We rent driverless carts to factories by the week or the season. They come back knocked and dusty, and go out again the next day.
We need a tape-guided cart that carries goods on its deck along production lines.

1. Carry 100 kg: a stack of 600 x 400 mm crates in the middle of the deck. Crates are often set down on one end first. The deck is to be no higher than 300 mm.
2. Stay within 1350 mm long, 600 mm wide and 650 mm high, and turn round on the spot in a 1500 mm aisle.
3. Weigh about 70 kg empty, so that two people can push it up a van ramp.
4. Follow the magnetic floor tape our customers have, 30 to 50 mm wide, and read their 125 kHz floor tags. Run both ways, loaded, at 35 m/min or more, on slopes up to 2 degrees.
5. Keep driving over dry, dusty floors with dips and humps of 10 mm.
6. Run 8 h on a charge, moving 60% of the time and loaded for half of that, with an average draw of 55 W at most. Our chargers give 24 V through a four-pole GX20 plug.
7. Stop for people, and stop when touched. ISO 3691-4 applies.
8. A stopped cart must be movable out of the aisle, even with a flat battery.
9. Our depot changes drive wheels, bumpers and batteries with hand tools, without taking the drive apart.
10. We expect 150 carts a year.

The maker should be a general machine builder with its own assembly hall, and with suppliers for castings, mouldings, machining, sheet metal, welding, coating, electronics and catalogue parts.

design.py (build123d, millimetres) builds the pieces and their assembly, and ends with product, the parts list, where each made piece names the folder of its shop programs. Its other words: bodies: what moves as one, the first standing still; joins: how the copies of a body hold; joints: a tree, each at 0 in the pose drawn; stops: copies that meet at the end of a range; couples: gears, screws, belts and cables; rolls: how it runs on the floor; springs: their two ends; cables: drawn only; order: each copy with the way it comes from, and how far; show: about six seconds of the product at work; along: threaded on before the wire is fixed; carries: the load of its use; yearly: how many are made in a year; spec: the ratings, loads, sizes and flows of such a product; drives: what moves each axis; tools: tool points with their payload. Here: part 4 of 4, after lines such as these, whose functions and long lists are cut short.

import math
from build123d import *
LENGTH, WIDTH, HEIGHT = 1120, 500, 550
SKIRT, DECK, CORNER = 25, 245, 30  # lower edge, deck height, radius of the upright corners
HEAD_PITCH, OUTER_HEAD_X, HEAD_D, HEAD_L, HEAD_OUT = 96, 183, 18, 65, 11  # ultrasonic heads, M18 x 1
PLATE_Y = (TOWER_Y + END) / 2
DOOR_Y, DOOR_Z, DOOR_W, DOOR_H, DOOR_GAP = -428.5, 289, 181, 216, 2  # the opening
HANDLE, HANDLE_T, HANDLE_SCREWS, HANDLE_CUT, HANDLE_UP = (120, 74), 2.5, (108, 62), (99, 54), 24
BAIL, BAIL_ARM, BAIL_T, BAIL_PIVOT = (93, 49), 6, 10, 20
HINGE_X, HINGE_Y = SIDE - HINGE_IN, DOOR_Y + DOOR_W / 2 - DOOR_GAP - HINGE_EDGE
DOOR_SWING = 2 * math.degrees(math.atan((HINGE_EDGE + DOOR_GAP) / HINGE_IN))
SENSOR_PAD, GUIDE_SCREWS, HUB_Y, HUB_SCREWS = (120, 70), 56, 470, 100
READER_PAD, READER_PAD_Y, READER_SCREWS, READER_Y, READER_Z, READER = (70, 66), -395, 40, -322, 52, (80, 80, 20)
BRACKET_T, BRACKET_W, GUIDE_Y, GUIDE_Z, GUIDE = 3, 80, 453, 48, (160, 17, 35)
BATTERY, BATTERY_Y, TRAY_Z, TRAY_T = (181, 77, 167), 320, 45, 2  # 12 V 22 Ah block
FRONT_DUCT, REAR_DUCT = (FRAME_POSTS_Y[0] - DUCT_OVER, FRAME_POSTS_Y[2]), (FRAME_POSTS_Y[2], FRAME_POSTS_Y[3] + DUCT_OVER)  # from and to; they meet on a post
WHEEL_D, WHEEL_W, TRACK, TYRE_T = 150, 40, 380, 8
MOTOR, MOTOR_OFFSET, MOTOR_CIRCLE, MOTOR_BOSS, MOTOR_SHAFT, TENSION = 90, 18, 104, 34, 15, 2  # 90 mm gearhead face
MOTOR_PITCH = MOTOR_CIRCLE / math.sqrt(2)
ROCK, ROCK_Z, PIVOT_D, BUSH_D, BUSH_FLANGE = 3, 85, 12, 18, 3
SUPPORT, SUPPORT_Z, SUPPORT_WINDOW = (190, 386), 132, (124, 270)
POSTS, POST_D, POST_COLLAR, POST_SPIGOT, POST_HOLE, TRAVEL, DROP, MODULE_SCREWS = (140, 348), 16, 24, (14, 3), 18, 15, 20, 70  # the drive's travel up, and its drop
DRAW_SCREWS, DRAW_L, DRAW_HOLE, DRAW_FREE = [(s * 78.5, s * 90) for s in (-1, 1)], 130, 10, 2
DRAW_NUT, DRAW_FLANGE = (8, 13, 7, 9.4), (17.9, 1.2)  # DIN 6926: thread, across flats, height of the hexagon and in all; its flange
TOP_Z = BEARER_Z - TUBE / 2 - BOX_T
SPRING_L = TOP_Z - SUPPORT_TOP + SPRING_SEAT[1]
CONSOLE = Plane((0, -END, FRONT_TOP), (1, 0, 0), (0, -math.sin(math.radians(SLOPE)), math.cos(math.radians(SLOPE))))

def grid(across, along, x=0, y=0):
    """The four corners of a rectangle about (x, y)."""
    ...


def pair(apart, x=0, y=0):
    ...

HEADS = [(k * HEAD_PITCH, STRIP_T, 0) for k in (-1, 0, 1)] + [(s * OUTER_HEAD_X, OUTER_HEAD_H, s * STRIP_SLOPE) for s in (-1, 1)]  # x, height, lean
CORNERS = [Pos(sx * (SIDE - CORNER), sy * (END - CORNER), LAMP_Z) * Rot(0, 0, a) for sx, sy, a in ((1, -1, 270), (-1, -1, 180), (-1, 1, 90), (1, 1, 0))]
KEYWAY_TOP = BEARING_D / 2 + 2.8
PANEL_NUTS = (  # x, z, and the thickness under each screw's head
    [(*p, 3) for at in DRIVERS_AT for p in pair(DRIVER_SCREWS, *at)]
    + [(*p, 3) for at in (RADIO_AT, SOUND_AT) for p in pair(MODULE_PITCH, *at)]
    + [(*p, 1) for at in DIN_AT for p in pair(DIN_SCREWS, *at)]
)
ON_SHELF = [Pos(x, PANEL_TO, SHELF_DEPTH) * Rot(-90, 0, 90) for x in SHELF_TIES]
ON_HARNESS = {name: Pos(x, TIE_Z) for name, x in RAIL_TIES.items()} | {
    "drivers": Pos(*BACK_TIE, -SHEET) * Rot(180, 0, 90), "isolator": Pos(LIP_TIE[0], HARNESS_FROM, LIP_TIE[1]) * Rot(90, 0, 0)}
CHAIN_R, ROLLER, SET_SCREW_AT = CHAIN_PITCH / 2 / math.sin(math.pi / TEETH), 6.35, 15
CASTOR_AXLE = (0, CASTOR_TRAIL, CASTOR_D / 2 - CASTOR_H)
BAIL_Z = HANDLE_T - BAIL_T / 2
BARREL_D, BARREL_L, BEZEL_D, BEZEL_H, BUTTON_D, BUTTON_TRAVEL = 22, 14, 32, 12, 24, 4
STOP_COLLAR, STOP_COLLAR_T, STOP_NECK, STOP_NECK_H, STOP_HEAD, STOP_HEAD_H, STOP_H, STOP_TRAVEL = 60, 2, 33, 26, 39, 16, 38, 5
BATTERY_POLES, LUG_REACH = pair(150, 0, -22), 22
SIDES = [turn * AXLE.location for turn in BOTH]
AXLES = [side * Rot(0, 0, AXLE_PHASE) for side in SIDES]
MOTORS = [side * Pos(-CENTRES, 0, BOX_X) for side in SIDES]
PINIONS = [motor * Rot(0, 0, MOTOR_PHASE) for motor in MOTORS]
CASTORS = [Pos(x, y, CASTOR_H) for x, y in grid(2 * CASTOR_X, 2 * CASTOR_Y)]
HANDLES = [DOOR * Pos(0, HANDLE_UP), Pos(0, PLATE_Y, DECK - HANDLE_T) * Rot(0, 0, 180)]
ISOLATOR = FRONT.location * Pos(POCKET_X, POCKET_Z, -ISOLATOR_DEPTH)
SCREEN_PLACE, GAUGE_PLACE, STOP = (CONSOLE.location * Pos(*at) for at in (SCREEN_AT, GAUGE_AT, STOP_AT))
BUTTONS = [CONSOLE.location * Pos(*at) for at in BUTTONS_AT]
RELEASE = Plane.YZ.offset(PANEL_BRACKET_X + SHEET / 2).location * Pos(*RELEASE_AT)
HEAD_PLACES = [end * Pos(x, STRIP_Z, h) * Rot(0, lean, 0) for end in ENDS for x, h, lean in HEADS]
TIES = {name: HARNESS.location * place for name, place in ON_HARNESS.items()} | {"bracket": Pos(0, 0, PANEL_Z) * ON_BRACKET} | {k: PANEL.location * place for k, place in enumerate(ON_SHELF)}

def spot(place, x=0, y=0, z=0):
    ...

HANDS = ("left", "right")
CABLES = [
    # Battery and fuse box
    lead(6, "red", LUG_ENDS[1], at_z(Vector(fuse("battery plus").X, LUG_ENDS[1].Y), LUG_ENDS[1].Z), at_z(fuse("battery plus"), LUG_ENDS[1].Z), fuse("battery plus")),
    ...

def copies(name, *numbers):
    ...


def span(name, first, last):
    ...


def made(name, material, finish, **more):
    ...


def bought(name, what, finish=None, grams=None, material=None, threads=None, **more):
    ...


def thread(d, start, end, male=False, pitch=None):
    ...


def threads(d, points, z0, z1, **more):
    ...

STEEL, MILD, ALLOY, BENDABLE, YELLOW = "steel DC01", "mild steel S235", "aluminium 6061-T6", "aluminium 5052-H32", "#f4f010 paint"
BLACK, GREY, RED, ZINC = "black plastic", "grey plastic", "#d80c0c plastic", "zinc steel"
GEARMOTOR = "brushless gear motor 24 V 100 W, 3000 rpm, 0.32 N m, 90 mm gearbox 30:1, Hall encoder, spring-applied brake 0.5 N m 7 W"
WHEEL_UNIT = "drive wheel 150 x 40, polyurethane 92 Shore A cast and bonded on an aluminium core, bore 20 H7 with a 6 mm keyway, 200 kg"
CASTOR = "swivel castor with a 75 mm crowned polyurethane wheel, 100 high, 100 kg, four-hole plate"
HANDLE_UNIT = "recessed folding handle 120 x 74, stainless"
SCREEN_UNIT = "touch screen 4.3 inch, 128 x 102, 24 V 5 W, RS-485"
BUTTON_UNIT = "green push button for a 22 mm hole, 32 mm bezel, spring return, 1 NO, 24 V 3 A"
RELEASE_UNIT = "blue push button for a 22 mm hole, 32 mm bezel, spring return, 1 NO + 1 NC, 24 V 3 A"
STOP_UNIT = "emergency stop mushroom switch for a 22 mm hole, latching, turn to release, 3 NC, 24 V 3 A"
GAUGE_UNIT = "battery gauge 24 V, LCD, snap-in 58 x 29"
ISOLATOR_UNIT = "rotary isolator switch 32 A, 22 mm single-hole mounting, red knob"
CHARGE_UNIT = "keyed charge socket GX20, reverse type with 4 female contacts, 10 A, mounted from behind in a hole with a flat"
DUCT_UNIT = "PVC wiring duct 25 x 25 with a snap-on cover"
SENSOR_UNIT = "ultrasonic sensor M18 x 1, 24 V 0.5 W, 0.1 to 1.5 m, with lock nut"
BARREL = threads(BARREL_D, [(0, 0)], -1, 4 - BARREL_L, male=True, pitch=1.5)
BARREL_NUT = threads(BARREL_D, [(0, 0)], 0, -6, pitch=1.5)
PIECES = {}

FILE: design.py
for entry in (
    *[made(name, STEEL, YELLOW) for name in ("Shell", "Rear panel", "Tower back", "Console", "Deck rim", "Speaker pocket", "Isolator pocket", "Door", "Panel bracket", "Battery tray")],
    *[made(name, MILD, YELLOW) for name in ("Sill", "Deck rail", "Frame post", "Cross tube", "Module bearer", "Fuse pad", "Bumper strut", "Castor pad", "Deck ledge", "Deck tab", "Bumper bar", "Sensor pad", "Reader pad", "Hinge lug", "Catch bracket")],
    made("Deck plate", BENDABLE, "#5c5c5e paint"),
    made("Tower cover", BENDABLE, YELLOW),
    made("Grille", STEEL, "#4a4a4c paint"),
    made("Bumper carrier", ALLOY, "aluminium"),
    made("Bumper rubber", "rubber EPDM", "black rubber"),
    made("Bumper cap", "rubber EPDM", "black rubber"),
    made("Sensor strip", "acetal (POM)", BLACK, threads=[thread(HEAD_D, spot(Pos(x, 0, h)), spot(Pos(x, 0, h) * Rot(0, lean, 0), z=-h), pitch=1) for x, h, lean in HEADS]),
    made("Lamp lens", "acrylic", "#e81008 plastic"),
    *[made(name, "acrylic", BLACK) for name in ("Blanking disc", "Antenna plate")],
    made("Cable clamp", "acetal (POM)", BLACK),
    *[made(name, BENDABLE, "aluminium") for name in ("Guide bracket", "Reader bracket", "Belly plate", "Chain guard")],
    *[made(name, ALLOY, "aluminium") for name in ("Side plate", "End plate", "Bearing housing", "Pivot lug", "Support plate", "Top plate")],
    *[made(name, "alloy steel 42CrMo4", "blackened steel") for name in ("Axle", "Pivot pin", "Hinge pin")],
    made("Post", "case-hardening steel 16MnCr5", "blackened steel"),
    made("Axle spacer", "free-cutting steel 11SMnPb30", "blackened steel"),
    made("Spring", "spring steel", "blackened steel"),
    made("Battery strap", STEEL, ZINC),
    made("Battery pad", "foam", "black foam"),
    made("Electrical panel", "galvanised steel DX51D", ZINC),
    made("Controller board", "FR4", "green"),
    made("Harness rail", BENDABLE, "aluminium"),

    bought("Deck screw, nylon patch", "ISO10642 M6x12", "blackened steel"),
    bought("Handle screw", "ISO10642 M4x12", "stainless steel"),
    bought("Handle lock nut", "ISO10511 M4"),
    bought("Catch screw, nylon patch", "ISO7380 M3x6"),
    bought("Board screw", "ISO7380 M3x6"),
    bought("Grille screw", "ISO7380 M3x8", "blackened steel"),
    bought("Strip screw, thread lock", "ISO7380 M4x8", "blackened steel"),
    *[bought(name, "ISO7380 M4x8") for name in ("Fuse box screw, nylon patch", "Device screw, nylon patch", "Cover screw, nylon patch")],
    bought("Rail screw, nylon patch", "ISO7380 M4x6"),
    bought("Clamp screw, nylon patch", "ISO4762 M4x30"),
    bought("Belly screw, thread lock", "ISO7380 M4x10"),
    bought("Flange screw, thread lock", "ISO4762 M4x16"),
    *[bought(name, "ISO7380 M5x10") for name in ("Guard screw, thread lock", "Panel screw, thread lock")],
    *[bought(name, "ISO4762 M5x8") for name in ("Bracket screw, thread lock", "Pole screw", "Strap screw, thread lock")],
    bought("Sensor screw, nylon patch", "ISO4762 M5x10"),
    bought("Hub screw", "ISO4762 M5x12"),
    bought("Bumper screw", "ISO4762 M5x16"),
    bought("Box screw", "ISO4762 M5x20"),
    *[bought(name, "ISO4762 M6x20") for name in ("Housing screw", "Lug screw")],
    bought("Motor screw", "ISO4762 M6x22"),
    *[bought(name, "ISO4762 M8x12") for name in ("Castor screw, thread lock", "Module screw, thread lock")],
    bought("Post end screw, thread lock", "ISO4762 M8x16"),
    bought("Wheel screw, thread lock", "ISO4762 M8x20"),
    bought("Post screw, thread lock", "ISO10642 M8x20"),
    bought("Draw screw, nylon patch", f"ISO4017 M8x{DRAW_L}"),
    bought("Draw nut, thread lock", "flanged nylon-insert lock nut M8, DIN 6926, class 8, zinc plated", ZINC, 8, "steel", threads(DRAW_NUT[0], [(0, 0)], 0, DRAW_NUT[3])),
    bought("Set screw, thread lock", "ISO4026 M5x5"),
    bought("Motor washer", "ISO7089 M6"),
    bought("Panel washer", "ISO7089 M5"),
    *[bought(name, "shaft end washer M8, 30 x 3", ZINC, 15, "mild steel") for name in ("Wheel washer", "Post washer")],
    bought("Hinge washer", "nylon spacer 6.4 x 12 x 3", "white plastic", 0.3, "PA6"),
    bought("Grille nut", "CLINCH M3"),
    *[bought(name, "CLINCH M4") for name in ("Strip nut", "Panel nut", "Cover nut")],
    *[bought(name, "CLINCH M5") for name in ("Strap nut", "Bracket nut")],
    bought("Board standoff", "STANDOFF M3x8"),
    bought("Hinge clip", "DIN6799 5"),
    bought("Pivot clip", "DIN6799 10"),
    *[bought(name, "ISO2338 5x16") for name in ("Box dowel", "Lug dowel")],
    *[bought(name, "BEARING 6204") for name in ("Bearing inner ring", "Bearing outer ring")],
    bought("Bore circlip", "bore circlip DIN 472 47 x 1.75, groove 49.5 x 1.85", "blackened spring steel", 6.5, "spring steel"),
    bought("Axle key", "parallel key DIN6885 A 6 x 6 x 45, steel C45", "bright steel", 12, "steel C45"),
    bought("Motor key", "parallel key DIN6885 A 5 x 5 x 20, steel C45", "bright steel", 3.7, "steel C45"),
    bought("Pivot bush", "flanged sintered bush 12 x 18 x 12, flange 24 x 3", "bronze", 15, "sintered bronze"),
    bought("Linear ball bush", "linear ball bush 16 x 28 x 70, long, square flange, sealed and greased, 1230 N", "ground steel", 190, "bearing steel"),
    bought("Wheel hub", WHEEL_UNIT, "aluminium", 620, "aluminium"),
    bought("Tyre", WHEEL_UNIT, "#b8452a rubber", 165, "rubber"),
    bought("Axle sprocket", "hub sprocket for 06B-1 chain, 15 teeth, finished to 20 H7 with keyway and one M5 set screw", "steel", 140, "steel C45", [thread(5, (17.5, 0, SET_SCREW_AT), (KEYWAY_TOP, 0, SET_SCREW_AT))]),
    bought("Motor sprocket", "hub sprocket for 06B-1 chain, 15 teeth, finished to 15 H7 with keyway and one M5 set screw", "steel", 168, "steel C45", [thread(5, (17, 0, SET_SCREW_AT), (MOTOR_SHAFT / 2 + 2.3, 0, SET_SCREW_AT))]),
    bought("Chain", "roller chain 06B-1, simplex, 38 pitches", "grey steel", 148, "steel"),
    bought("Gearhead", GEARMOTOR, "aluminium", 1150, "aluminium", threads(6, grid(MOTOR_PITCH, MOTOR_PITCH, MOTOR_OFFSET), 0, -14)),
    bought("Motor", GEARMOTOR, "black paint", 1200, "aluminium"),
    bought("Motor brake", GEARMOTOR, "dark grey paint", 400, "steel"),
    bought("Output shaft", GEARMOTOR, "bright steel", 100, "steel"),
    bought("Castor plate", CASTOR, ZINC, 153, ZINC),
    bought("Castor fork", CASTOR, ZINC, 194, ZINC),
    bought("Castor wheel", CASTOR, "#b8452a rubber", 87, "rubber"),
    bought("Handle dish", HANDLE_UNIT, "#c8cace paint", 110, "stainless steel 304"),
    bought("Handle bail", HANDLE_UNIT, "#c8cace paint", 60, "stainless steel 304"),
    bought("Magnetic catch", "magnetic catch 46 x 14, 4 kg", "white plastic", 15, "ABS"),
    bought("Bumper switch", "tape switch 14 x 4 x 474, 24 V, closing at 0.3 N/mm, 8k2 end resistor, lead from its back with an M8 plug", "yellow plastic", 35, "PVC"),
    bought("Cable bush", "slit push-in cable bush that grips a 4 mm lead in a 12 mm hole, flanged", "black rubber", 0.8, "rubber"),
    bought("Ultrasonic sensor", SENSOR_UNIT, "#9a9a9c plastic", 30, "PBT", threads(HEAD_D, [(0, 0)], HEAD_OUT - 1, HEAD_OUT - HEAD_L + 10, male=True, pitch=1)),
    bought("Sensor nut", SENSOR_UNIT, "#8c8c90 plastic", 2, "PBT", threads(HEAD_D, [(0, 0)], 0, 5, pitch=1)),
    bought("Lamp strip", "LED strip 24 V 1 W, red, in a soft PVC sleeve 16 x 4", "white plastic", 8, "PVC"),
    bought("Touch screen case", SCREEN_UNIT, "#2a2a2c plastic", 200, "ABS"),
    bought("Touch screen mask", SCREEN_UNIT, "#b8bac0 plastic", 5, "PC"),
    bought("Touch screen glass", SCREEN_UNIT, "#7ab0e8 plastic", 40, "glass"),
    bought("Touch screen clamp", SCREEN_UNIT, ZINC, 6, "mild steel"),
    bought("Button bezel", BUTTON_UNIT, BLACK, 12, "PA6", BARREL),
    bought("Button cap", BUTTON_UNIT, "#10a820 plastic", 2.5, "PC"),
    bought("Button nut", BUTTON_UNIT, GREY, 3, "PA6", BARREL_NUT),
    bought("Button contacts", BUTTON_UNIT, GREY, 19, "PA6"),
    bought("Brake release bezel", RELEASE_UNIT, BLACK, 12, "PA6", BARREL),
    bought("Brake release cap", RELEASE_UNIT, "#2858c8 plastic", 2.5, "PC"),
    bought("Brake release nut", RELEASE_UNIT, GREY, 3, "PA6", BARREL_NUT),
    bought("Brake release contacts", RELEASE_UNIT, GREY, 30, "PA6"),
    bought("Emergency stop collar", "yellow legend disc 60 mm for a 22 mm hole", "#f0e810 plastic", 5, "ABS"),
    bought("Emergency stop body", STOP_UNIT, RED, 14, "PA6", BARREL),
    bought("Emergency stop head", STOP_UNIT, RED, 14, "PA6"),
    bought("Emergency stop nut", STOP_UNIT, GREY, 4, "PA6", BARREL_NUT),
    bought("Emergency stop contacts", STOP_UNIT, GREY, 39, "PA6"),
    bought("Battery gauge", GAUGE_UNIT, "#8c8c90 plastic", 20, "ABS"),
    bought("Battery gauge window", GAUGE_UNIT, "#88b830 plastic", 2, "PC"),
    bought("Battery gauge lamp", GAUGE_UNIT, "#501418 plastic", 0.1, "PC"),
    bought("Isolator plate", ISOLATOR_UNIT, "#f0d820 plastic", 20, "PA6", BARREL),
    bought("Isolator knob", ISOLATOR_UNIT, "#b80808 plastic", 25, "PA6"),
    bought("Isolator nut", ISOLATOR_UNIT, GREY, 4, "PA6", BARREL_NUT),
    bought("Isolator contacts", ISOLATOR_UNIT, BLACK, 130, "PA6"),
    bought("Speaker", "full-range loudspeaker 77 x 77 x 30, 8 ohm, 5 W", "black paint", 140, "steel"),
    bought("Antenna", "self-adhesive Wi-Fi antenna 2.4 GHz, 47 x 13", BLACK, 3, "FR4"),
    bought("Charge socket", CHARGE_UNIT, "nickel", 20, "zinc", threads(20, [(0, 0)], 0, 13, male=True, pitch=1)),
    bought("Charge socket nut", CHARGE_UNIT, "nickel", 2.4, "brass", threads(20, [(0, 0)], 0, 2, pitch=1)),
    bought("Sensor hub", "self-monitoring ultrasonic controller and distribution box, 11 keyed sockets, 24 V 0.5 W, CAN, two stop contacts, brass M5 inserts", "#e8a818 plastic", 130, "PBT", threads(5, pair(HUB_SCREWS), 0, 8)),
    bought("Guide sensor", "magnetic tape guide sensor, 16 points, 160 mm, 24 V 1 W, CAN", "#2858a8 paint", 150, "aluminium", [thread(5, (x, 0, z), (x, -9, z)) for x, z in pair(GUIDE_SCREWS, 0, GUIDE_Z - SKIRT)]),
    bought("Tag reader", "RFID floor tag reader 125 kHz, 80 x 80 x 20, 24 V 1 W, RS-485, brass M5 inserts", BLACK, 130, "ABS", threads(5, pair(READER_SCREWS), 0, -9)),
    bought("Battery", "sealed lead-acid battery 12 V 22 Ah, 181 x 77 x 167, M5 terminals", "#303034 plastic", 6000, "ABS", threads(5, BATTERY_POLES, BATTERY[2], BATTERY[2] - 9)),
    bought("Battery lug", "tubular cable lug 6 mm2 for M5, insulated barrel", "tin", 2, "copper"),
    bought("Pole spring washer", "spring lock washer M5, DIN 127 B, 5.1 x 9.2 x 1.2", ZINC, 0.4, ZINC),
    bought("Pole cap", "push-on insulating cap for an M5 battery pole", "black rubber", 1, "rubber"),
    bought("Fuse box", "fuse box 32 V with blade fuses of 30 A and 10 A and a negative bar", BLACK, 60, "PBT"),
    bought("Cable duct", f"{DUCT_UNIT}, {FRONT_DUCT[1] - FRONT_DUCT[0]:.0f} long", GREY, 50, "PVC"),
    bought("Duct cover", f"{DUCT_UNIT}, {FRONT_DUCT[1] - FRONT_DUCT[0]:.0f} long", GREY, 24, "PVC"),
    bought("Rear cable duct", f"{DUCT_UNIT}, {REAR_DUCT[1] - REAR_DUCT[0]:.0f} long", GREY, 42, "PVC"),
    bought("Rear duct cover", f"{DUCT_UNIT}, {REAR_DUCT[1] - REAR_DUCT[0]:.0f} long", GREY, 9, "PVC"),
    *[bought(name, "blind rivet 4 x 8, dome, aluminium, grip 3 to 5", "aluminium", 0.7, "aluminium", set=True) for name in ("Duct rivet", "Harness rivet")],
    bought("Cable tie", "cable tie 3.6 x 140, nylon, 180 N", BLACK, 0.7, "PA6", flexible=True),
    bought("Motor driver", "brushless motor driver 24 V, 6 A rated, 12 A peak, CAN, direction and speed outputs, inrush limiter", "#30343c paint", 260, "aluminium"),
    bought("Radio", "Wi-Fi serial server 24 V 1 W, RS-485, with a socket for an outside antenna", "#3c64a0 plastic", 70, "ABS"),
    bought("Sound unit", "voice and alarm player 24 V, 5 W into 8 ohm", GREY, 60, "ABS"),
    bought("DIN rail", "top-hat rail EN 60715 35 x 7.5, 168 long", ZINC, 56, "mild steel"),
    bought("Control breaker", "circuit breaker 4 A DC, 1 pole, for DIN rail", "white plastic", 100, "PA6"),
    bought("Undervoltage relay", "battery undervoltage disconnect 24 V 6 A, off after 30 s under 21.6 V, on again at 24.4 V, 1 mA when off, for DIN rail", GREY, 60, "PA6"),
    bought("DC converter", "DC/DC converter 18-36 V to 24 V 2.5 A, common minus, for DIN rail", "#2858a8 plastic", 216, "PC"),
    bought("Brake controller", "holding-voltage module for spring-applied brakes, 24 V 1 A, two inputs behind diodes, for DIN rail", GREY, 60, "PA6"),
    bought("Contactor", "DC contactor 32 A with a mirror contact, economy coil 24 V 1.7 W with suppressor, for DIN rail", "dark grey plastic", 220, "PA6"),
    bought("Safety relay", "configurable safety relay 24 V 2 W, 26 inputs, two of them for 8k2 edges and three for pulses, with muting and timers, three two-channel outputs of 2 A, for DIN rail", "yellow plastic", 250, "PA6"),
    bought("Terminal block", "terminal block, 6 ways of 6 mm2, 41 A, bridged 4 + 2, for DIN rail", GREY, 90, "PA6"),
):
    PIECES.update(entry)


def welds(name, numbers, *others):
    return [[copy, other, "weld"] for copy in copies(name, *numbers) for other in others]


def paired(first, second, how):
    return [[a, b, how] for a, b in zip(first, second)]


def all_to(first, other, how):
    return [[a, other, how] for a in first]


SILLS, RAILS = span("Sill", 1, 4), copies("Deck rail", 1, 2)  # the sills: front left and right, then rear left and right
JOINS = [  # the frame is MIG welded; the skin is stitched to its sills and the rim to its upper tubes, and the outer seams are TIG welded and dressed flush
    *welds("Cross tube", (1,), *SILLS[:2]), *welds("Cross tube", (2, 5), *SILLS[2:]), ["Fuse pad-1", "Cross tube-5", "weld"],
    *paired(copies("Bumper strut", 2, 1, 3, 4), SILLS, "weld"), *paired(span("Bumper strut", 1, 4), copies("Bumper bar", 1, 1, 2, 2), "weld"),
    *paired(span("Frame post", 1, 8), copies("Sill", 1, 1, 3, 3, 2, 2, 4, 4), "weld"), *welds("Frame post", (1, 2, 3, 4), RAILS[0]), *welds("Frame post", (5, 6, 7, 8), RAILS[1]),
    *welds("Cross tube", (3, 4), *RAILS), *welds("Module bearer", (1, 2), *RAILS), *welds("Deck ledge", (1, 2), *RAILS),
    ["Deck ledge-1", "Module bearer-1", "weld"], *paired(copies("Deck ledge", 1, 2), copies("Cross tube", 3, 4), "weld"), *paired(copies("Deck tab", 1, 2), RAILS, "weld"),
    *welds("Castor pad", (1, 2), "Cross tube-1"), *welds("Castor pad", (3, 4), "Cross tube-2"), *paired(copies("Castor pad", 2, 1, 4, 3), SILLS, "weld"),
    *paired(copies("Sensor pad", 1, 2), copies("Cross tube", 1, 2), "weld"), ["Reader pad-1", "Cross tube-1", "weld"], *welds("Battery tray", (1,), "Cross tube-5", "Cross tube-2"),
    *all_to(RAILS + copies("Cross tube", 3, 4), "Deck rim-1", "weld"),
    *all_to([*SILLS[:3], "Rear panel-1", "Tower back-1", "Console-1", "Deck rim-1", "Speaker pocket-1", "Isolator pocket-1", "Catch bracket-1", *[c for name in ("Bumper bar", "Hinge lug", "Panel bracket") for c in copies(name, 1, 2)]], "Shell-1", "weld"),
    *all_to(["Sill-2", "Sill-4", "Bumper bar-2", "Deck rim-1"], "Rear panel-1", "weld"), *all_to(["Deck rim-1", "Console-1", "Hinge lug-2"], "Tower back-1", "weld"), ["Hinge lug-1", "Frame post-1", "weld"],
    *all_to(copies("Strip nut", 1, 2, 3, 4, 5, 7), "Shell-1", "press"), *all_to(copies("Strip nut", 6, 8), "Rear panel-1", "press"), *all_to(span("Cover nut", 1, 6), "Tower back-1", "press"),
    *all_to(span("Grille nut", 1, 4), "Speaker pocket-1", "press"), *all_to(span("Strap nut", 1, 2), "Battery tray-1", "press"), *paired(span("Bracket nut", 1, 4), copies("Panel bracket", 1, 2, 1, 2), "press"),
    *all_to(span("Panel nut", 1, len(PANEL_NUTS)) + span("Board standoff", 1, 6), "Electrical panel-1", "press"),
    *paired(copies("Bumper rubber", 1, 2), copies("Bumper carrier", 1, 2), "glue"), *paired(copies("Bumper switch", 1, 2), copies("Bumper carrier", 1, 2), "glue"),
    *paired(span("Bumper cap", 1, 4), copies("Bumper rubber", 1, 1, 2, 2), "glue"), *paired(copies("Cable bush", 1, 2), copies("Bumper bar", 1, 2), "press"),
    *all_to([*copies("Lamp strip", 1, 2, 4), "Blanking disc-1", "Antenna plate-1"], "Shell-1", "glue"), ["Lamp strip-3", "Rear panel-1", "glue"],
    ["Antenna-1", "Antenna plate-1", "glue"], *paired(span("Lamp lens", 1, 4), span("Lamp strip", 1, 4), "glue"),
    ["Battery gauge-1", "Console-1", "snap"], ["Battery pad-1", "Battery strap-1", "glue"], *paired(span("Pole cap", 1, 4), span("Pole screw", 1, 4), "press"),
    *paired(copies("Duct cover", 1, 2) + copies("Rear duct cover", 1, 2), copies("Cable duct", 1, 2) + copies("Rear cable duct", 1, 2), "snap"),
    *paired(span("Duct rivet", 1, 10), copies("Frame post", 1, 2, 3, 3, 4, 5, 6, 7, 7, 8), "stake"), *paired(span("Harness rivet", 1, 4), copies("Deck rail", 1, 1, 2, 2), "stake"),  # blind rivets, set by pulling
    *paired(span("Cable tie", 1, len(TIES)), len(ON_HARNESS) * ["Harness rail-1"] + ["Panel bracket-1"] + len(ON_SHELF) * ["Electrical panel-1"], "tie"),
    *all_to(["Control breaker-1", "Undervoltage relay-1", "DC converter-1", "Brake controller-1", "Safety relay-1"], "DIN rail-1", "snap"), *all_to(["Terminal block-1", "Contactor-1", "Contactor-2"], "DIN rail-2", "snap"),
    *paired(copies("Bore circlip", 1, 2), copies("Bearing housing", 1, 2), "snap"),
    *paired(span("Bearing inner ring", 1, 4), copies("Axle", 1, 1, 2, 2), "press"),
    *paired(span("Box dowel", 1, 4), copies("End plate", 1, 2, 2, 1), "press"), *paired(span("Lug dowel", 1, 4), copies("Pivot lug", 1, 1, 2, 2), "press"),
    *paired(copies("Pivot bush", 1, 2), copies("End plate", 1, 2), "press"),
]

PLACES = ("front right", "front left", "rear right", "rear left")
BODIES = {
    "frame": [],
    "carrier": ["Support plate-1", *span("Linear ball bush", 1, 4), *span("Flange screw, thread lock", 1, 16), *span("Lug screw", 1, 4), *span("Lug dowel", 1, 4), *[c for name in ("Pivot lug", "Pivot pin", "Pivot clip", "Cable clamp", "Clamp screw, nylon patch") for c in copies(name, 1, 2)]],
    "drive box": ["Belly plate-1", *[c for name, count in (
        ("Side plate", 2), ("End plate", 2), ("Box dowel", 4), ("Box screw", 8), ("Belly screw, thread lock", 4), ("Bearing housing", 2), ("Housing screw", 8), ("Bearing outer ring", 4), ("Bore circlip", 2),
        ("Gearhead", 2), ("Motor", 2), ("Motor brake", 2), ("Motor washer", 8), ("Motor screw", 8), ("Chain", 2), ("Chain guard", 2), ("Guard screw, thread lock", 4), ("Pivot bush", 2)) for c in span(name, 1, count)]],
    "door": ["Door-1", "Handle dish-1", *span("Handle screw", 1, 4), *span("Handle lock nut", 1, 4)],
    "door bail": ["Handle bail-1"], "deck bail": ["Handle bail-2"], "isolator knob": ["Isolator knob-1"],
    "stop head": ["Emergency stop head-1"], "start cap": ["Button cap-1"], "reset cap": ["Button cap-2"], "release cap": ["Brake release cap-1"],
}


def joint(name, kind, on, moves, place, axis, **more):
    return {"name": name, "type": kind, "on": on, "moves": moves, "at": [round(v, 3) for v in place.position], "axis": [round(v, 6) for v in spot(place, *axis) - place.position], **more}


JOINTS = [
    joint("suspension", "slide", "frame", "carrier", Pos(0, 0, SUPPORT_Z), (0, 0, 1), range=[-DROP, TRAVEL]),
    joint("rocking", "hinge", "carrier", "drive box", Pos(0, 0, ROCK_Z), (0, 1, 0), range=[-ROCK, ROCK], holds_by="load"),
    joint("door", "hinge", "frame", "door", Pos(HINGE_X, HINGE_Y, DOOR_Z), (0, 0, 1), range=[0, round(DOOR_SWING, 1)]),
    joint("door handle", "hinge", "door", "door bail", HANDLES[0] * Pos(0, BAIL_PIVOT, BAIL_Z), (-1, 0, 0), range=[0, 90], holds_by="hand"),
    joint("deck handle", "hinge", "frame", "deck bail", HANDLES[1] * Pos(0, BAIL_PIVOT, BAIL_Z), (-1, 0, 0), range=[0, 90], holds_by="hand"),
    joint("isolator", "hinge", "frame", "isolator knob", ISOLATOR, (0, 0, 1), range=[0, 90], holds_by=["Isolator knob-1", "Isolator plate-1"]),
    joint("emergency stop", "slide", "frame", "stop head", STOP * Pos(0, 0, STOP_H), (0, 0, -1), range=[0, STOP_TRAVEL], holds_by=["Emergency stop head-1", "Emergency stop body-1"]),
    # The brake release and the green buttons keep no setting: the springs inside them push the caps back out
    joint("brake release", "slide", "frame", "release cap", RELEASE * Pos(0, 0, BEZEL_H), (0, 0, -1), range=[0, BUTTON_TRAVEL], holds_by=["Brake release cap-1", "Brake release bezel-1"]),
    *[joint(name, "slide", "frame", f"{name} cap", button * Pos(0, 0, BEZEL_H), (0, 0, -1), range=[0, BUTTON_TRAVEL], holds_by=[f"Button cap-{n}", f"Button bezel-{n}"]) for n, (name, button) in enumerate(zip(("start", "reset"), BUTTONS), 1)],
]
for n, (hand, side, motor) in enumerate(zip(HANDS, SIDES, MOTORS), 1):
    BODIES[f"{hand} wheel"] = [f"{name}-{n}" for name in ("Axle", "Axle spacer", "Axle key", "Axle sprocket", "Wheel hub", "Tyre", "Wheel washer", "Wheel screw, thread lock", "Set screw, thread lock")] + copies("Bearing inner ring", 2 * n - 1, 2 * n)
    BODIES[f"{hand} pinion"] = [f"{name}-{n}" for name in ("Output shaft", "Motor key", "Motor sprocket")] + copies("Set screw, thread lock", n + 2)
    JOINTS.append(joint(f"{hand} wheel", "hinge", "drive box", f"{hand} wheel", Pos(spot(side, z=TRACK / 2)), (1, 0, 0)))
    JOINTS.append(joint(f"{hand} gearhead", "hinge", "drive box", f"{hand} pinion", Pos(motor.position), (1, 0, 0)))
for n, (place, castor) in enumerate(zip(PLACES, CASTORS), 1):
    BODIES[f"{place} fork"], BODIES[f"{place} castor wheel"] = copies("Castor fork", n), copies("Castor wheel", n)
    JOINTS.append(joint(f"{place} swivel", "hinge", "frame", f"{place} fork", castor, (0, 0, 1)))
    JOINTS.append(joint(f"{place} castor", "hinge", f"{place} fork", f"{place} castor wheel", castor * Pos(*CASTOR_AXLE), (1, 0, 0)))

UP, DOWN, LEFT, RIGHT, AHEAD, BEHIND = Vector(0, 0, 1), Vector(0, 0, -1), Vector(1, 0, 0), Vector(-1, 0, 0), Vector(0, -1, 0), Vector(0, 1, 0)
OFF_CONSOLE = CONSOLE.z_dir


def put(names, way=None, travel=40):
    step = {"put": [names] if isinstance(names, str) else names}
    return step | {"from": [round(v, 6) for v in way], "travel": travel} if way else step


def route(names, *moves):
    """A step whose way in has several straight moves, listed from its place outward."""
    return put(names) | {"path": [[round(v, 3) for v in move] for move in moves]}


def group(name, way, travel, *steps):
    return [{"group": name, "steps": list(steps)}, put(f"@{name}", way, travel)]


def side_steps(n, out):
    """One side plate with its axle and gearmotor."""
    rings = lambda k: [f"Bearing inner ring-{k}", f"Bearing outer ring-{k}"]
    return [
        put(f"Side plate-{n}"),
        *group(f"cartridge {n}", -out, 30, put(f"Bearing housing-{n}"),
               *group(f"axle {n}", out, 80, put(f"Axle-{n}"), put(rings(2 * n - 1), -out, 20), put(rings(2 * n), out, 90)),
               put(f"Bore circlip-{n}", out, 70)),
        put(span("Housing screw", 4 * n - 3, 4 * n), -out, 70),
        put([f"{name}-{n}" for name in ("Gearhead", "Motor", "Motor brake", "Output shaft")], -out, 50),
        put(span("Motor washer", 4 * n - 3, 4 * n), out, 10), put(span("Motor screw", 4 * n - 3, 4 * n), out, 30),
    ]


def chain_steps(n, out):
    """Sprockets, chain, wheel and guard of one side."""
    axle_key, motor_key = (spot(place, 1) - place.position for place in (AXLES[n - 1], PINIONS[n - 1]))
    return [
        put(f"Axle spacer-{n}", out, 70), put(f"Axle key-{n}", axle_key, 10), put(f"Motor key-{n}", motor_key, 10),
        put(f"Axle sprocket-{n}", out, 60), put(f"Motor sprocket-{n}", out, 30), put(f"Set screw, thread lock-{n}", axle_key, 10), put(f"Set screw, thread lock-{n + 2}", motor_key, 10),
        {"put": [f"Chain-{n}"], "in_place": "wound"},  # closed by a connecting link and tensioned in the motor's slots
        put([f"Wheel hub-{n}", f"Tyre-{n}"], out, 35),
        put(f"Wheel washer-{n}", out, 30), put(f"Wheel screw, thread lock-{n}", out, 50),
        put(f"Chain guard-{n}", UP, 100), put(copies("Guard screw, thread lock", 2 * n - 1, 2 * n), UP, 15),
    ]


def end_steps(n, out):
    """Bumper, sensor strip, hub and guide bar of one end."""
    four, two, across = range(4 * n - 3, 4 * n + 1), (2 * n - 1, 2 * n), LEFT if n == 1 else RIGHT
    heads = [(5 * n - 4 + k, spot(place, z=1) - place.position) for k, place in enumerate(HEAD_PLACES[5 * n - 5:5 * n])]
    return [
        *group(f"bumper {n}", out, 30, put(f"Bumper carrier-{n}"), put(f"Bumper switch-{n}", out, 10), put(f"Bumper rubber-{n}", out, 10), put(f"Bumper cap-{two[0]}", -across, 10), put(f"Bumper cap-{two[1]}", across, 10)),
        route([*copies("Bumper screw", *four), f"Cable bush-{n}"], -45 * out, 50 * DOWN),
        route(f"Sensor hub-{n}", 5 * UP, 35 * out, 140 * DOWN), put(copies("Hub screw", *two), DOWN, 100),
        put(f"Sensor strip-{n}", out, 20), put(copies("Strip screw, thread lock", *four), out, 20),
        *[put(f"{name}-{k}", way, 70) for k, way in heads for name in ("Ultrasonic sensor", "Sensor nut")],
        *group(f"guide {n}", DOWN, 90, put(f"Guide bracket-{n}"), put(f"Guide sensor-{n}", out, 10), put(copies("Sensor screw, nylon patch", *two), -out, 20)),
        put(copies("Bracket screw, thread lock", *two), DOWN, 20),
    ]


def handle_steps(n, out):
    return [put([f"Handle dish-{n}", f"Handle bail-{n}"], out, 20), put(span("Handle screw", 4 * n - 3, 4 * n), out, 20), put(span("Handle lock nut", 4 * n - 3, 4 * n), -out, 20)]


ORDER = [
    # The welded body; clinch nuts go into each sheet before it is welded in
    put("Deck rail-1"), put(["Cross tube-3", "Cross tube-4", "Module bearer-1", "Module bearer-2"], RIGHT), put("Deck rail-2", RIGHT), put(span("Frame post", 1, 8), DOWN), put(SILLS, DOWN),
    put(copies("Cross tube", 1, 2, 5), DOWN), put(span("Bumper strut", 1, 4), DOWN), put("Fuse pad-1", UP), put(span("Castor pad", 1, 4), DOWN), put("Reader pad-1", BEHIND), put(copies("Sensor pad", 1, 2), DOWN),
    *group("tray", UP, 200, put("Battery tray-1"), put(copies("Strap nut", 1, 2), DOWN, 10)), put(["Deck ledge-1", "Deck ledge-2", "Deck tab-1", "Deck tab-2"], UP),
    *group("shell", UP, 230, put("Shell-1"), put(span("Strip nut", 1, 4), BEHIND, 10), put(copies("Strip nut", 5, 7), AHEAD, 10)),
    *group("rear panel", UP, 230, put("Rear panel-1"), put(copies("Strip nut", 6, 8), AHEAD, 10)),
    put(copies("Bumper bar", 1, 2), DOWN), route(copies("Hinge lug", 1, 2), 30 * RIGHT + 10 * AHEAD, 400 * UP), route("Catch bracket-1", 30 * RIGHT + 10 * BEHIND, 400 * UP),
    *group("speaker pocket", BEHIND, 260, put("Speaker pocket-1"), put(span("Grille nut", 1, 4), BEHIND, 10)), put("Isolator pocket-1", BEHIND, 260),
    *[step for n in (1, 2) for step in group(f"panel bracket {n}", BEHIND, 260, put(f"Panel bracket-{n}"), put(copies("Bracket nut", n, n + 2), AHEAD, 10))],
    *group("tower back", BEHIND, 20, put("Tower back-1"), put(span("Cover nut", 1, 6), AHEAD, 10)), put("Deck rim-1", UP), put("Console-1", UP),
    # After coating: what sits on the shell
    route("Charge socket-1", 42 * AHEAD, 210 * DOWN), put("Charge socket nut-1", BEHIND, 20), route("Blanking disc-1", 32 * BEHIND, 470 * DOWN), *[route(name, 35 * BEHIND, 140 * DOWN) for name in ("Antenna plate-1", "Antenna-1")],
    *end_steps(1, AHEAD), *end_steps(2, BEHIND),
    *[route(f"Lamp strip-{n}", 100 * way + 5 * BEHIND, 55 * BEHIND, 100 * UP, 450 * LEFT) for n, way in ((1, RIGHT), (2, LEFT))],
    *[route(f"Lamp strip-{n}", 100 * way + 5 * AHEAD, 155 * AHEAD, 110 * UP) for n, way in ((3, LEFT), (4, RIGHT))],
    *[put(f"Lamp lens-{n}", (spot(corner, 1, 1) - corner.position).normalized(), 15) for n, corner in enumerate(CORNERS, 1)],
    *group("reader", DOWN, 90, put("Reader bracket-1"), put("Tag reader-1", DOWN, 10), put(copies("Sensor screw, nylon patch", 5, 6), UP, 20)), put(copies("Bracket screw, thread lock", 5, 6), DOWN, 20),
    *[put([f"Castor {part}-{n}" for part in ("plate", "fork", "wheel")], DOWN, 90) for n in (1, 2, 3, 4)],
    *[route(copies("Castor screw, thread lock", *range(first, 17, 2)), 14 * DOWN, 10 * way, 90 * DOWN) for first, way in ((1, RIGHT), (2, LEFT))],
    put("Speaker-1", AHEAD, 50), put("Grille-1", AHEAD, 20), put(span("Grille screw", 1, 4), AHEAD, 25),
    put(["Isolator plate-1", "Isolator knob-1"], AHEAD, 55), *[put(f"Isolator {part}-1", BEHIND, 220) for part in ("nut", "contacts")],
    put(["Brake release bezel-1", "Brake release cap-1"], LEFT, 70), *[route(f"Brake release {part}-1", 20 * RIGHT, 200 * BEHIND) for part in ("nut", "contacts")],
    put([f"Touch screen {part}-1" for part in ("case", "mask", "glass")], OFF_CONSOLE), *[route(f"Touch screen clamp-{n}", 10 * way, 40 * DOWN, 160 * BEHIND) for n, way in ((1, LEFT), (2, RIGHT))],
    put(["Battery gauge-1", "Battery gauge window-1", "Battery gauge lamp-1"], OFF_CONSOLE), put("Emergency stop collar-1", OFF_CONSOLE), put(["Emergency stop body-1", "Emergency stop head-1"], OFF_CONSOLE),
    *[put([f"Button bezel-{n}", f"Button cap-{n}"], OFF_CONSOLE) for n in (1, 2)],
    *[route([f"Button {part}-1", f"Button {part}-2", f"Emergency stop {part}-1"], -30 * OFF_CONSOLE, 210 * BEHIND) for part in ("nut", "contacts")],
    put("Magnetic catch-1", UP, 20), put(copies("Catch screw, nylon patch", 1, 2), UP, 20),
    *[step for n, way in ((1, RIGHT), (2, LEFT)) for step in (
        put(f"Cable duct-{n}", way, 10), route(f"Rear cable duct-{n}", 40 * way, 340 * AHEAD, 210 * DOWN), put(span("Duct rivet", 5 * n - 4, 5 * n), way),
        put(f"Duct cover-{n}", way, 10), route(f"Rear duct cover-{n}", 20 * way, 280 * AHEAD, 210 * DOWN))],
    route("Harness rail-1", 60 * AHEAD, 60 * UP, 250 * BEHIND), put(copies("Harness rivet", 1, 2), RIGHT), put(copies("Harness rivet", 3, 4), LEFT),
    put("Fuse box-1", UP, 115), put(copies("Fuse box screw, nylon patch", 1, 2), UP, 120),
    # The drive module, built on the bench and lifted in from below
    *group("drive module", DOWN, 200,
           *side_steps(1, LEFT),
           *group("front end plate", RIGHT, 230, put("End plate-1"), put("Pivot bush-1", AHEAD, 15), put("Box dowel-1", LEFT, 15), put("Box dowel-4", RIGHT, 15)),
           *group("rear end plate", RIGHT, 230, put("End plate-2"), put("Pivot bush-2", BEHIND, 15), put("Box dowel-2", LEFT, 15), put("Box dowel-3", RIGHT, 15)),
           put(span("Box screw", 1, 4), LEFT, 25), *group("right side", RIGHT, 200, *side_steps(2, RIGHT)), put(span("Box screw", 5, 8), RIGHT, 25),
           *chain_steps(1, LEFT), *chain_steps(2, RIGHT),
           *group("carrier", UP, 70, put("Support plate-1"), put(span("Linear ball bush", 1, 4), DOWN), put(span("Flange screw, thread lock", 1, 16), DOWN, 80),
                  *[step for n in (1, 2) for step in group(f"lug {n}", DOWN, 15, put(f"Pivot lug-{n}"), put(copies("Lug dowel", 2 * n - 1, 2 * n), UP, 15))], put(span("Lug screw", 1, 4), UP, 25)),
           put("Pivot pin-1", AHEAD), put("Pivot pin-2", BEHIND), put(copies("Pivot clip", 1, 2), DOWN, 75),
           put("Cable clamp-1", UP), put("Cable clamp-2", UP), put(copies("Clamp screw, nylon patch", 1, 2), UP), put(span("Spring", 1, 4), UP, 15),
           *group("top plate", UP, 160, put("Top plate-1"), put(span("Post", 1, 4), DOWN, 10), put(span("Post screw, thread lock", 1, 4), UP, 25)),
           put(copies("Draw screw, nylon patch", 1, 2), UP, DRAW_L + 5), put(copies("Draw nut, thread lock", 1, 2), DOWN, 100),  # the nuts draw the springs down
           put(span("Post washer", 1, 4), DOWN, 25), put(span("Post end screw, thread lock", 1, 4), DOWN, 40),
           put("Belly plate-1", DOWN, 10), put(span("Belly screw, thread lock", 1, 4), DOWN, 15)),
    put(span("Module screw, thread lock", 1, 4), UP, 45),
    *[route(names, 40 * UP, 85 * BEHIND, 170 * DOWN) for names in ("Cable clamp-3", "Cable clamp-4", copies("Clamp screw, nylon patch", 3, 4))],
    # The panel is fitted out and wired on the bench, and goes in through the hatch, which its terminals and sockets face
    *group("panel", BEHIND, 160, put("Electrical panel-1"), put(span("Panel nut", 1, len(PANEL_NUTS)) + span("Board standoff", 1, 6), AHEAD, 15),
           put(["Controller board-1", "Motor driver-1", "Motor driver-2", "Radio-1", "Sound unit-1", "DIN rail-1", "DIN rail-2"], BEHIND),
           put(span("Device screw, nylon patch", 1, 8) + span("Rail screw, nylon patch", 1, 4) + span("Board screw", 1, 6), BEHIND),
           put(["Safety relay-1", "Control breaker-1", "Undervoltage relay-1", "DC converter-1", "Brake controller-1", "Terminal block-1", "Contactor-1", "Contactor-2"], BEHIND)),
    put(span("Panel washer", 1, 4), BEHIND, 140), put(span("Panel screw, thread lock", 1, 4), BEHIND, 150),
    {"put": span("Cable tie", 1, len(TIES)), "in_place": "tied"},
    # Batteries and covers
    put("Battery-1", UP, 210), put("Battery-2", UP, 210), *[put(span(name, 1, 4), UP) for name in ("Battery lug", "Pole spring washer", "Pole screw", "Pole cap")],
    *group("strap", UP, 110, put("Battery strap-1"), put("Battery pad-1", DOWN, 90)), put(copies("Strap screw, thread lock", 1, 2), UP, 115),
    put("Hinge washer-1", UP, 10), put("Hinge washer-2", DOWN, 10),
    *group("door", LEFT, 30, put("Door-1"), *handle_steps(1, LEFT)),
    route("Hinge pin-1", 20 * UP, 35 * RIGHT, 210 * DOWN), route("Hinge pin-2", 20 * DOWN, 35 * RIGHT, 390 * DOWN), route(copies("Hinge clip", 1, 2), 35 * RIGHT, 400 * DOWN),
    put("Tower cover-1", BEHIND, 20), put(span("Cover screw, nylon patch", 1, 6), BEHIND, 20),
    *group("deck plate", UP, 30, put("Deck plate-1"), *handle_steps(2, UP)), put(span("Deck screw, nylon patch", 1, 6), UP, 20),
]

product = {
    "name": "Tape-guided material handling AGV, differential drive, 100 kg",
    "yearly": 150,
    "pieces": PIECES,
    "bodies": BODIES,
    "joins": JOINS,
    "joints": JOINTS,
    "stops": [
        {"joint": "suspension", "at": TRAVEL, "between": ["Support plate-1", "Post-1"]},
        {"joint": "suspension", "at": -DROP, "between": ["Linear ball bush-1", "Post washer-1"]},
        *[{"joint": "rocking", "at": s * ROCK, "between": ["End plate-1", "Support plate-1"]} for s in (-1, 1)],
        {"joint": "door", "at": 0, "between": ["Door-1", "Magnetic catch-1"]},
        {"joint": "door", "at": round(DOOR_SWING, 1), "between": ["Door-1", "Shell-1"]},
        *[{"joint": name, "at": at, "between": [f"Handle bail-{n}", f"Handle dish-{n}"]} for n, name in ((1, "door handle"), (2, "deck handle")) for at in (0, 90)],
    ],
    "couples": [{"follows": f"{hand} gearhead", "drive": f"{hand} wheel", "between": [f"Motor sprocket-{n}", f"Axle sprocket-{n}"], "belt": f"Chain-{n}"} for n, hand in enumerate(HANDS, 1)],
    "springs": [{"copy": f"Spring-{n}", "from": ["carrier", [x, y, TOP_Z - SPRING_L]], "to": ["frame", [x, y, TOP_Z]]} for n, (x, y) in enumerate(grid(*POSTS), 1)],
    # 0.32 N m x 30 x 0.8 at the wheel, twice that for some seconds; 510 degrees a second is 40 m/min
    "drives": [{"joint": f"{hand} wheel", "by": [f"Motor-{n}", f"Output shaft-{n}"], "rated": 7.6, "peak": 15, "speed": 510, "brake": True} for n, hand in enumerate(HANDS, 1)],
    "rolls": {"along": [0, -1, 0], "wheels": [[f"{hand} wheel", f"Tyre-{n}"] for n, hand in enumerate(HANDS, 1)] + [[f"{place} castor", f"Castor wheel-{n}"] for n, place in enumerate(PLACES, 1)]},
    "tools": [{"on": "Deck plate-1", "at": [0, PLATE_Y - HANDLE[1] / 2 - 3, DECK], "payload_kg": 100}],
    "carries": [{"on": ["Deck plate-1"], "newtons": 981}],
    "cables": CABLES,
    "order": ORDER,
    "show": [
        {"move": {"start": BUTTON_TRAVEL}, "seconds": 0.3},
        {"move": {"start": 0}, "seconds": 0.2},
        {"move": {"roll": 900}, "seconds": 2},
        {"move": {"suspension": 3, "rocking": 0.9}, "seconds": 0.3},
        {"move": {"suspension": 0, "rocking": 0}, "seconds": 0.3},
        {"move": {f"{place} swivel": 180 for place in PLACES}, "seconds": 0.7},
        {"move": {"roll": 0}, "seconds": 2},
        {"move": {"door": 100, "deck handle": 85}, "seconds": 1},
    ],
    "spec": {"size": [WIDTH, 1200, None], "grams": 70000, "volts": 24, "watts": 55, "run_hours": 8},
}
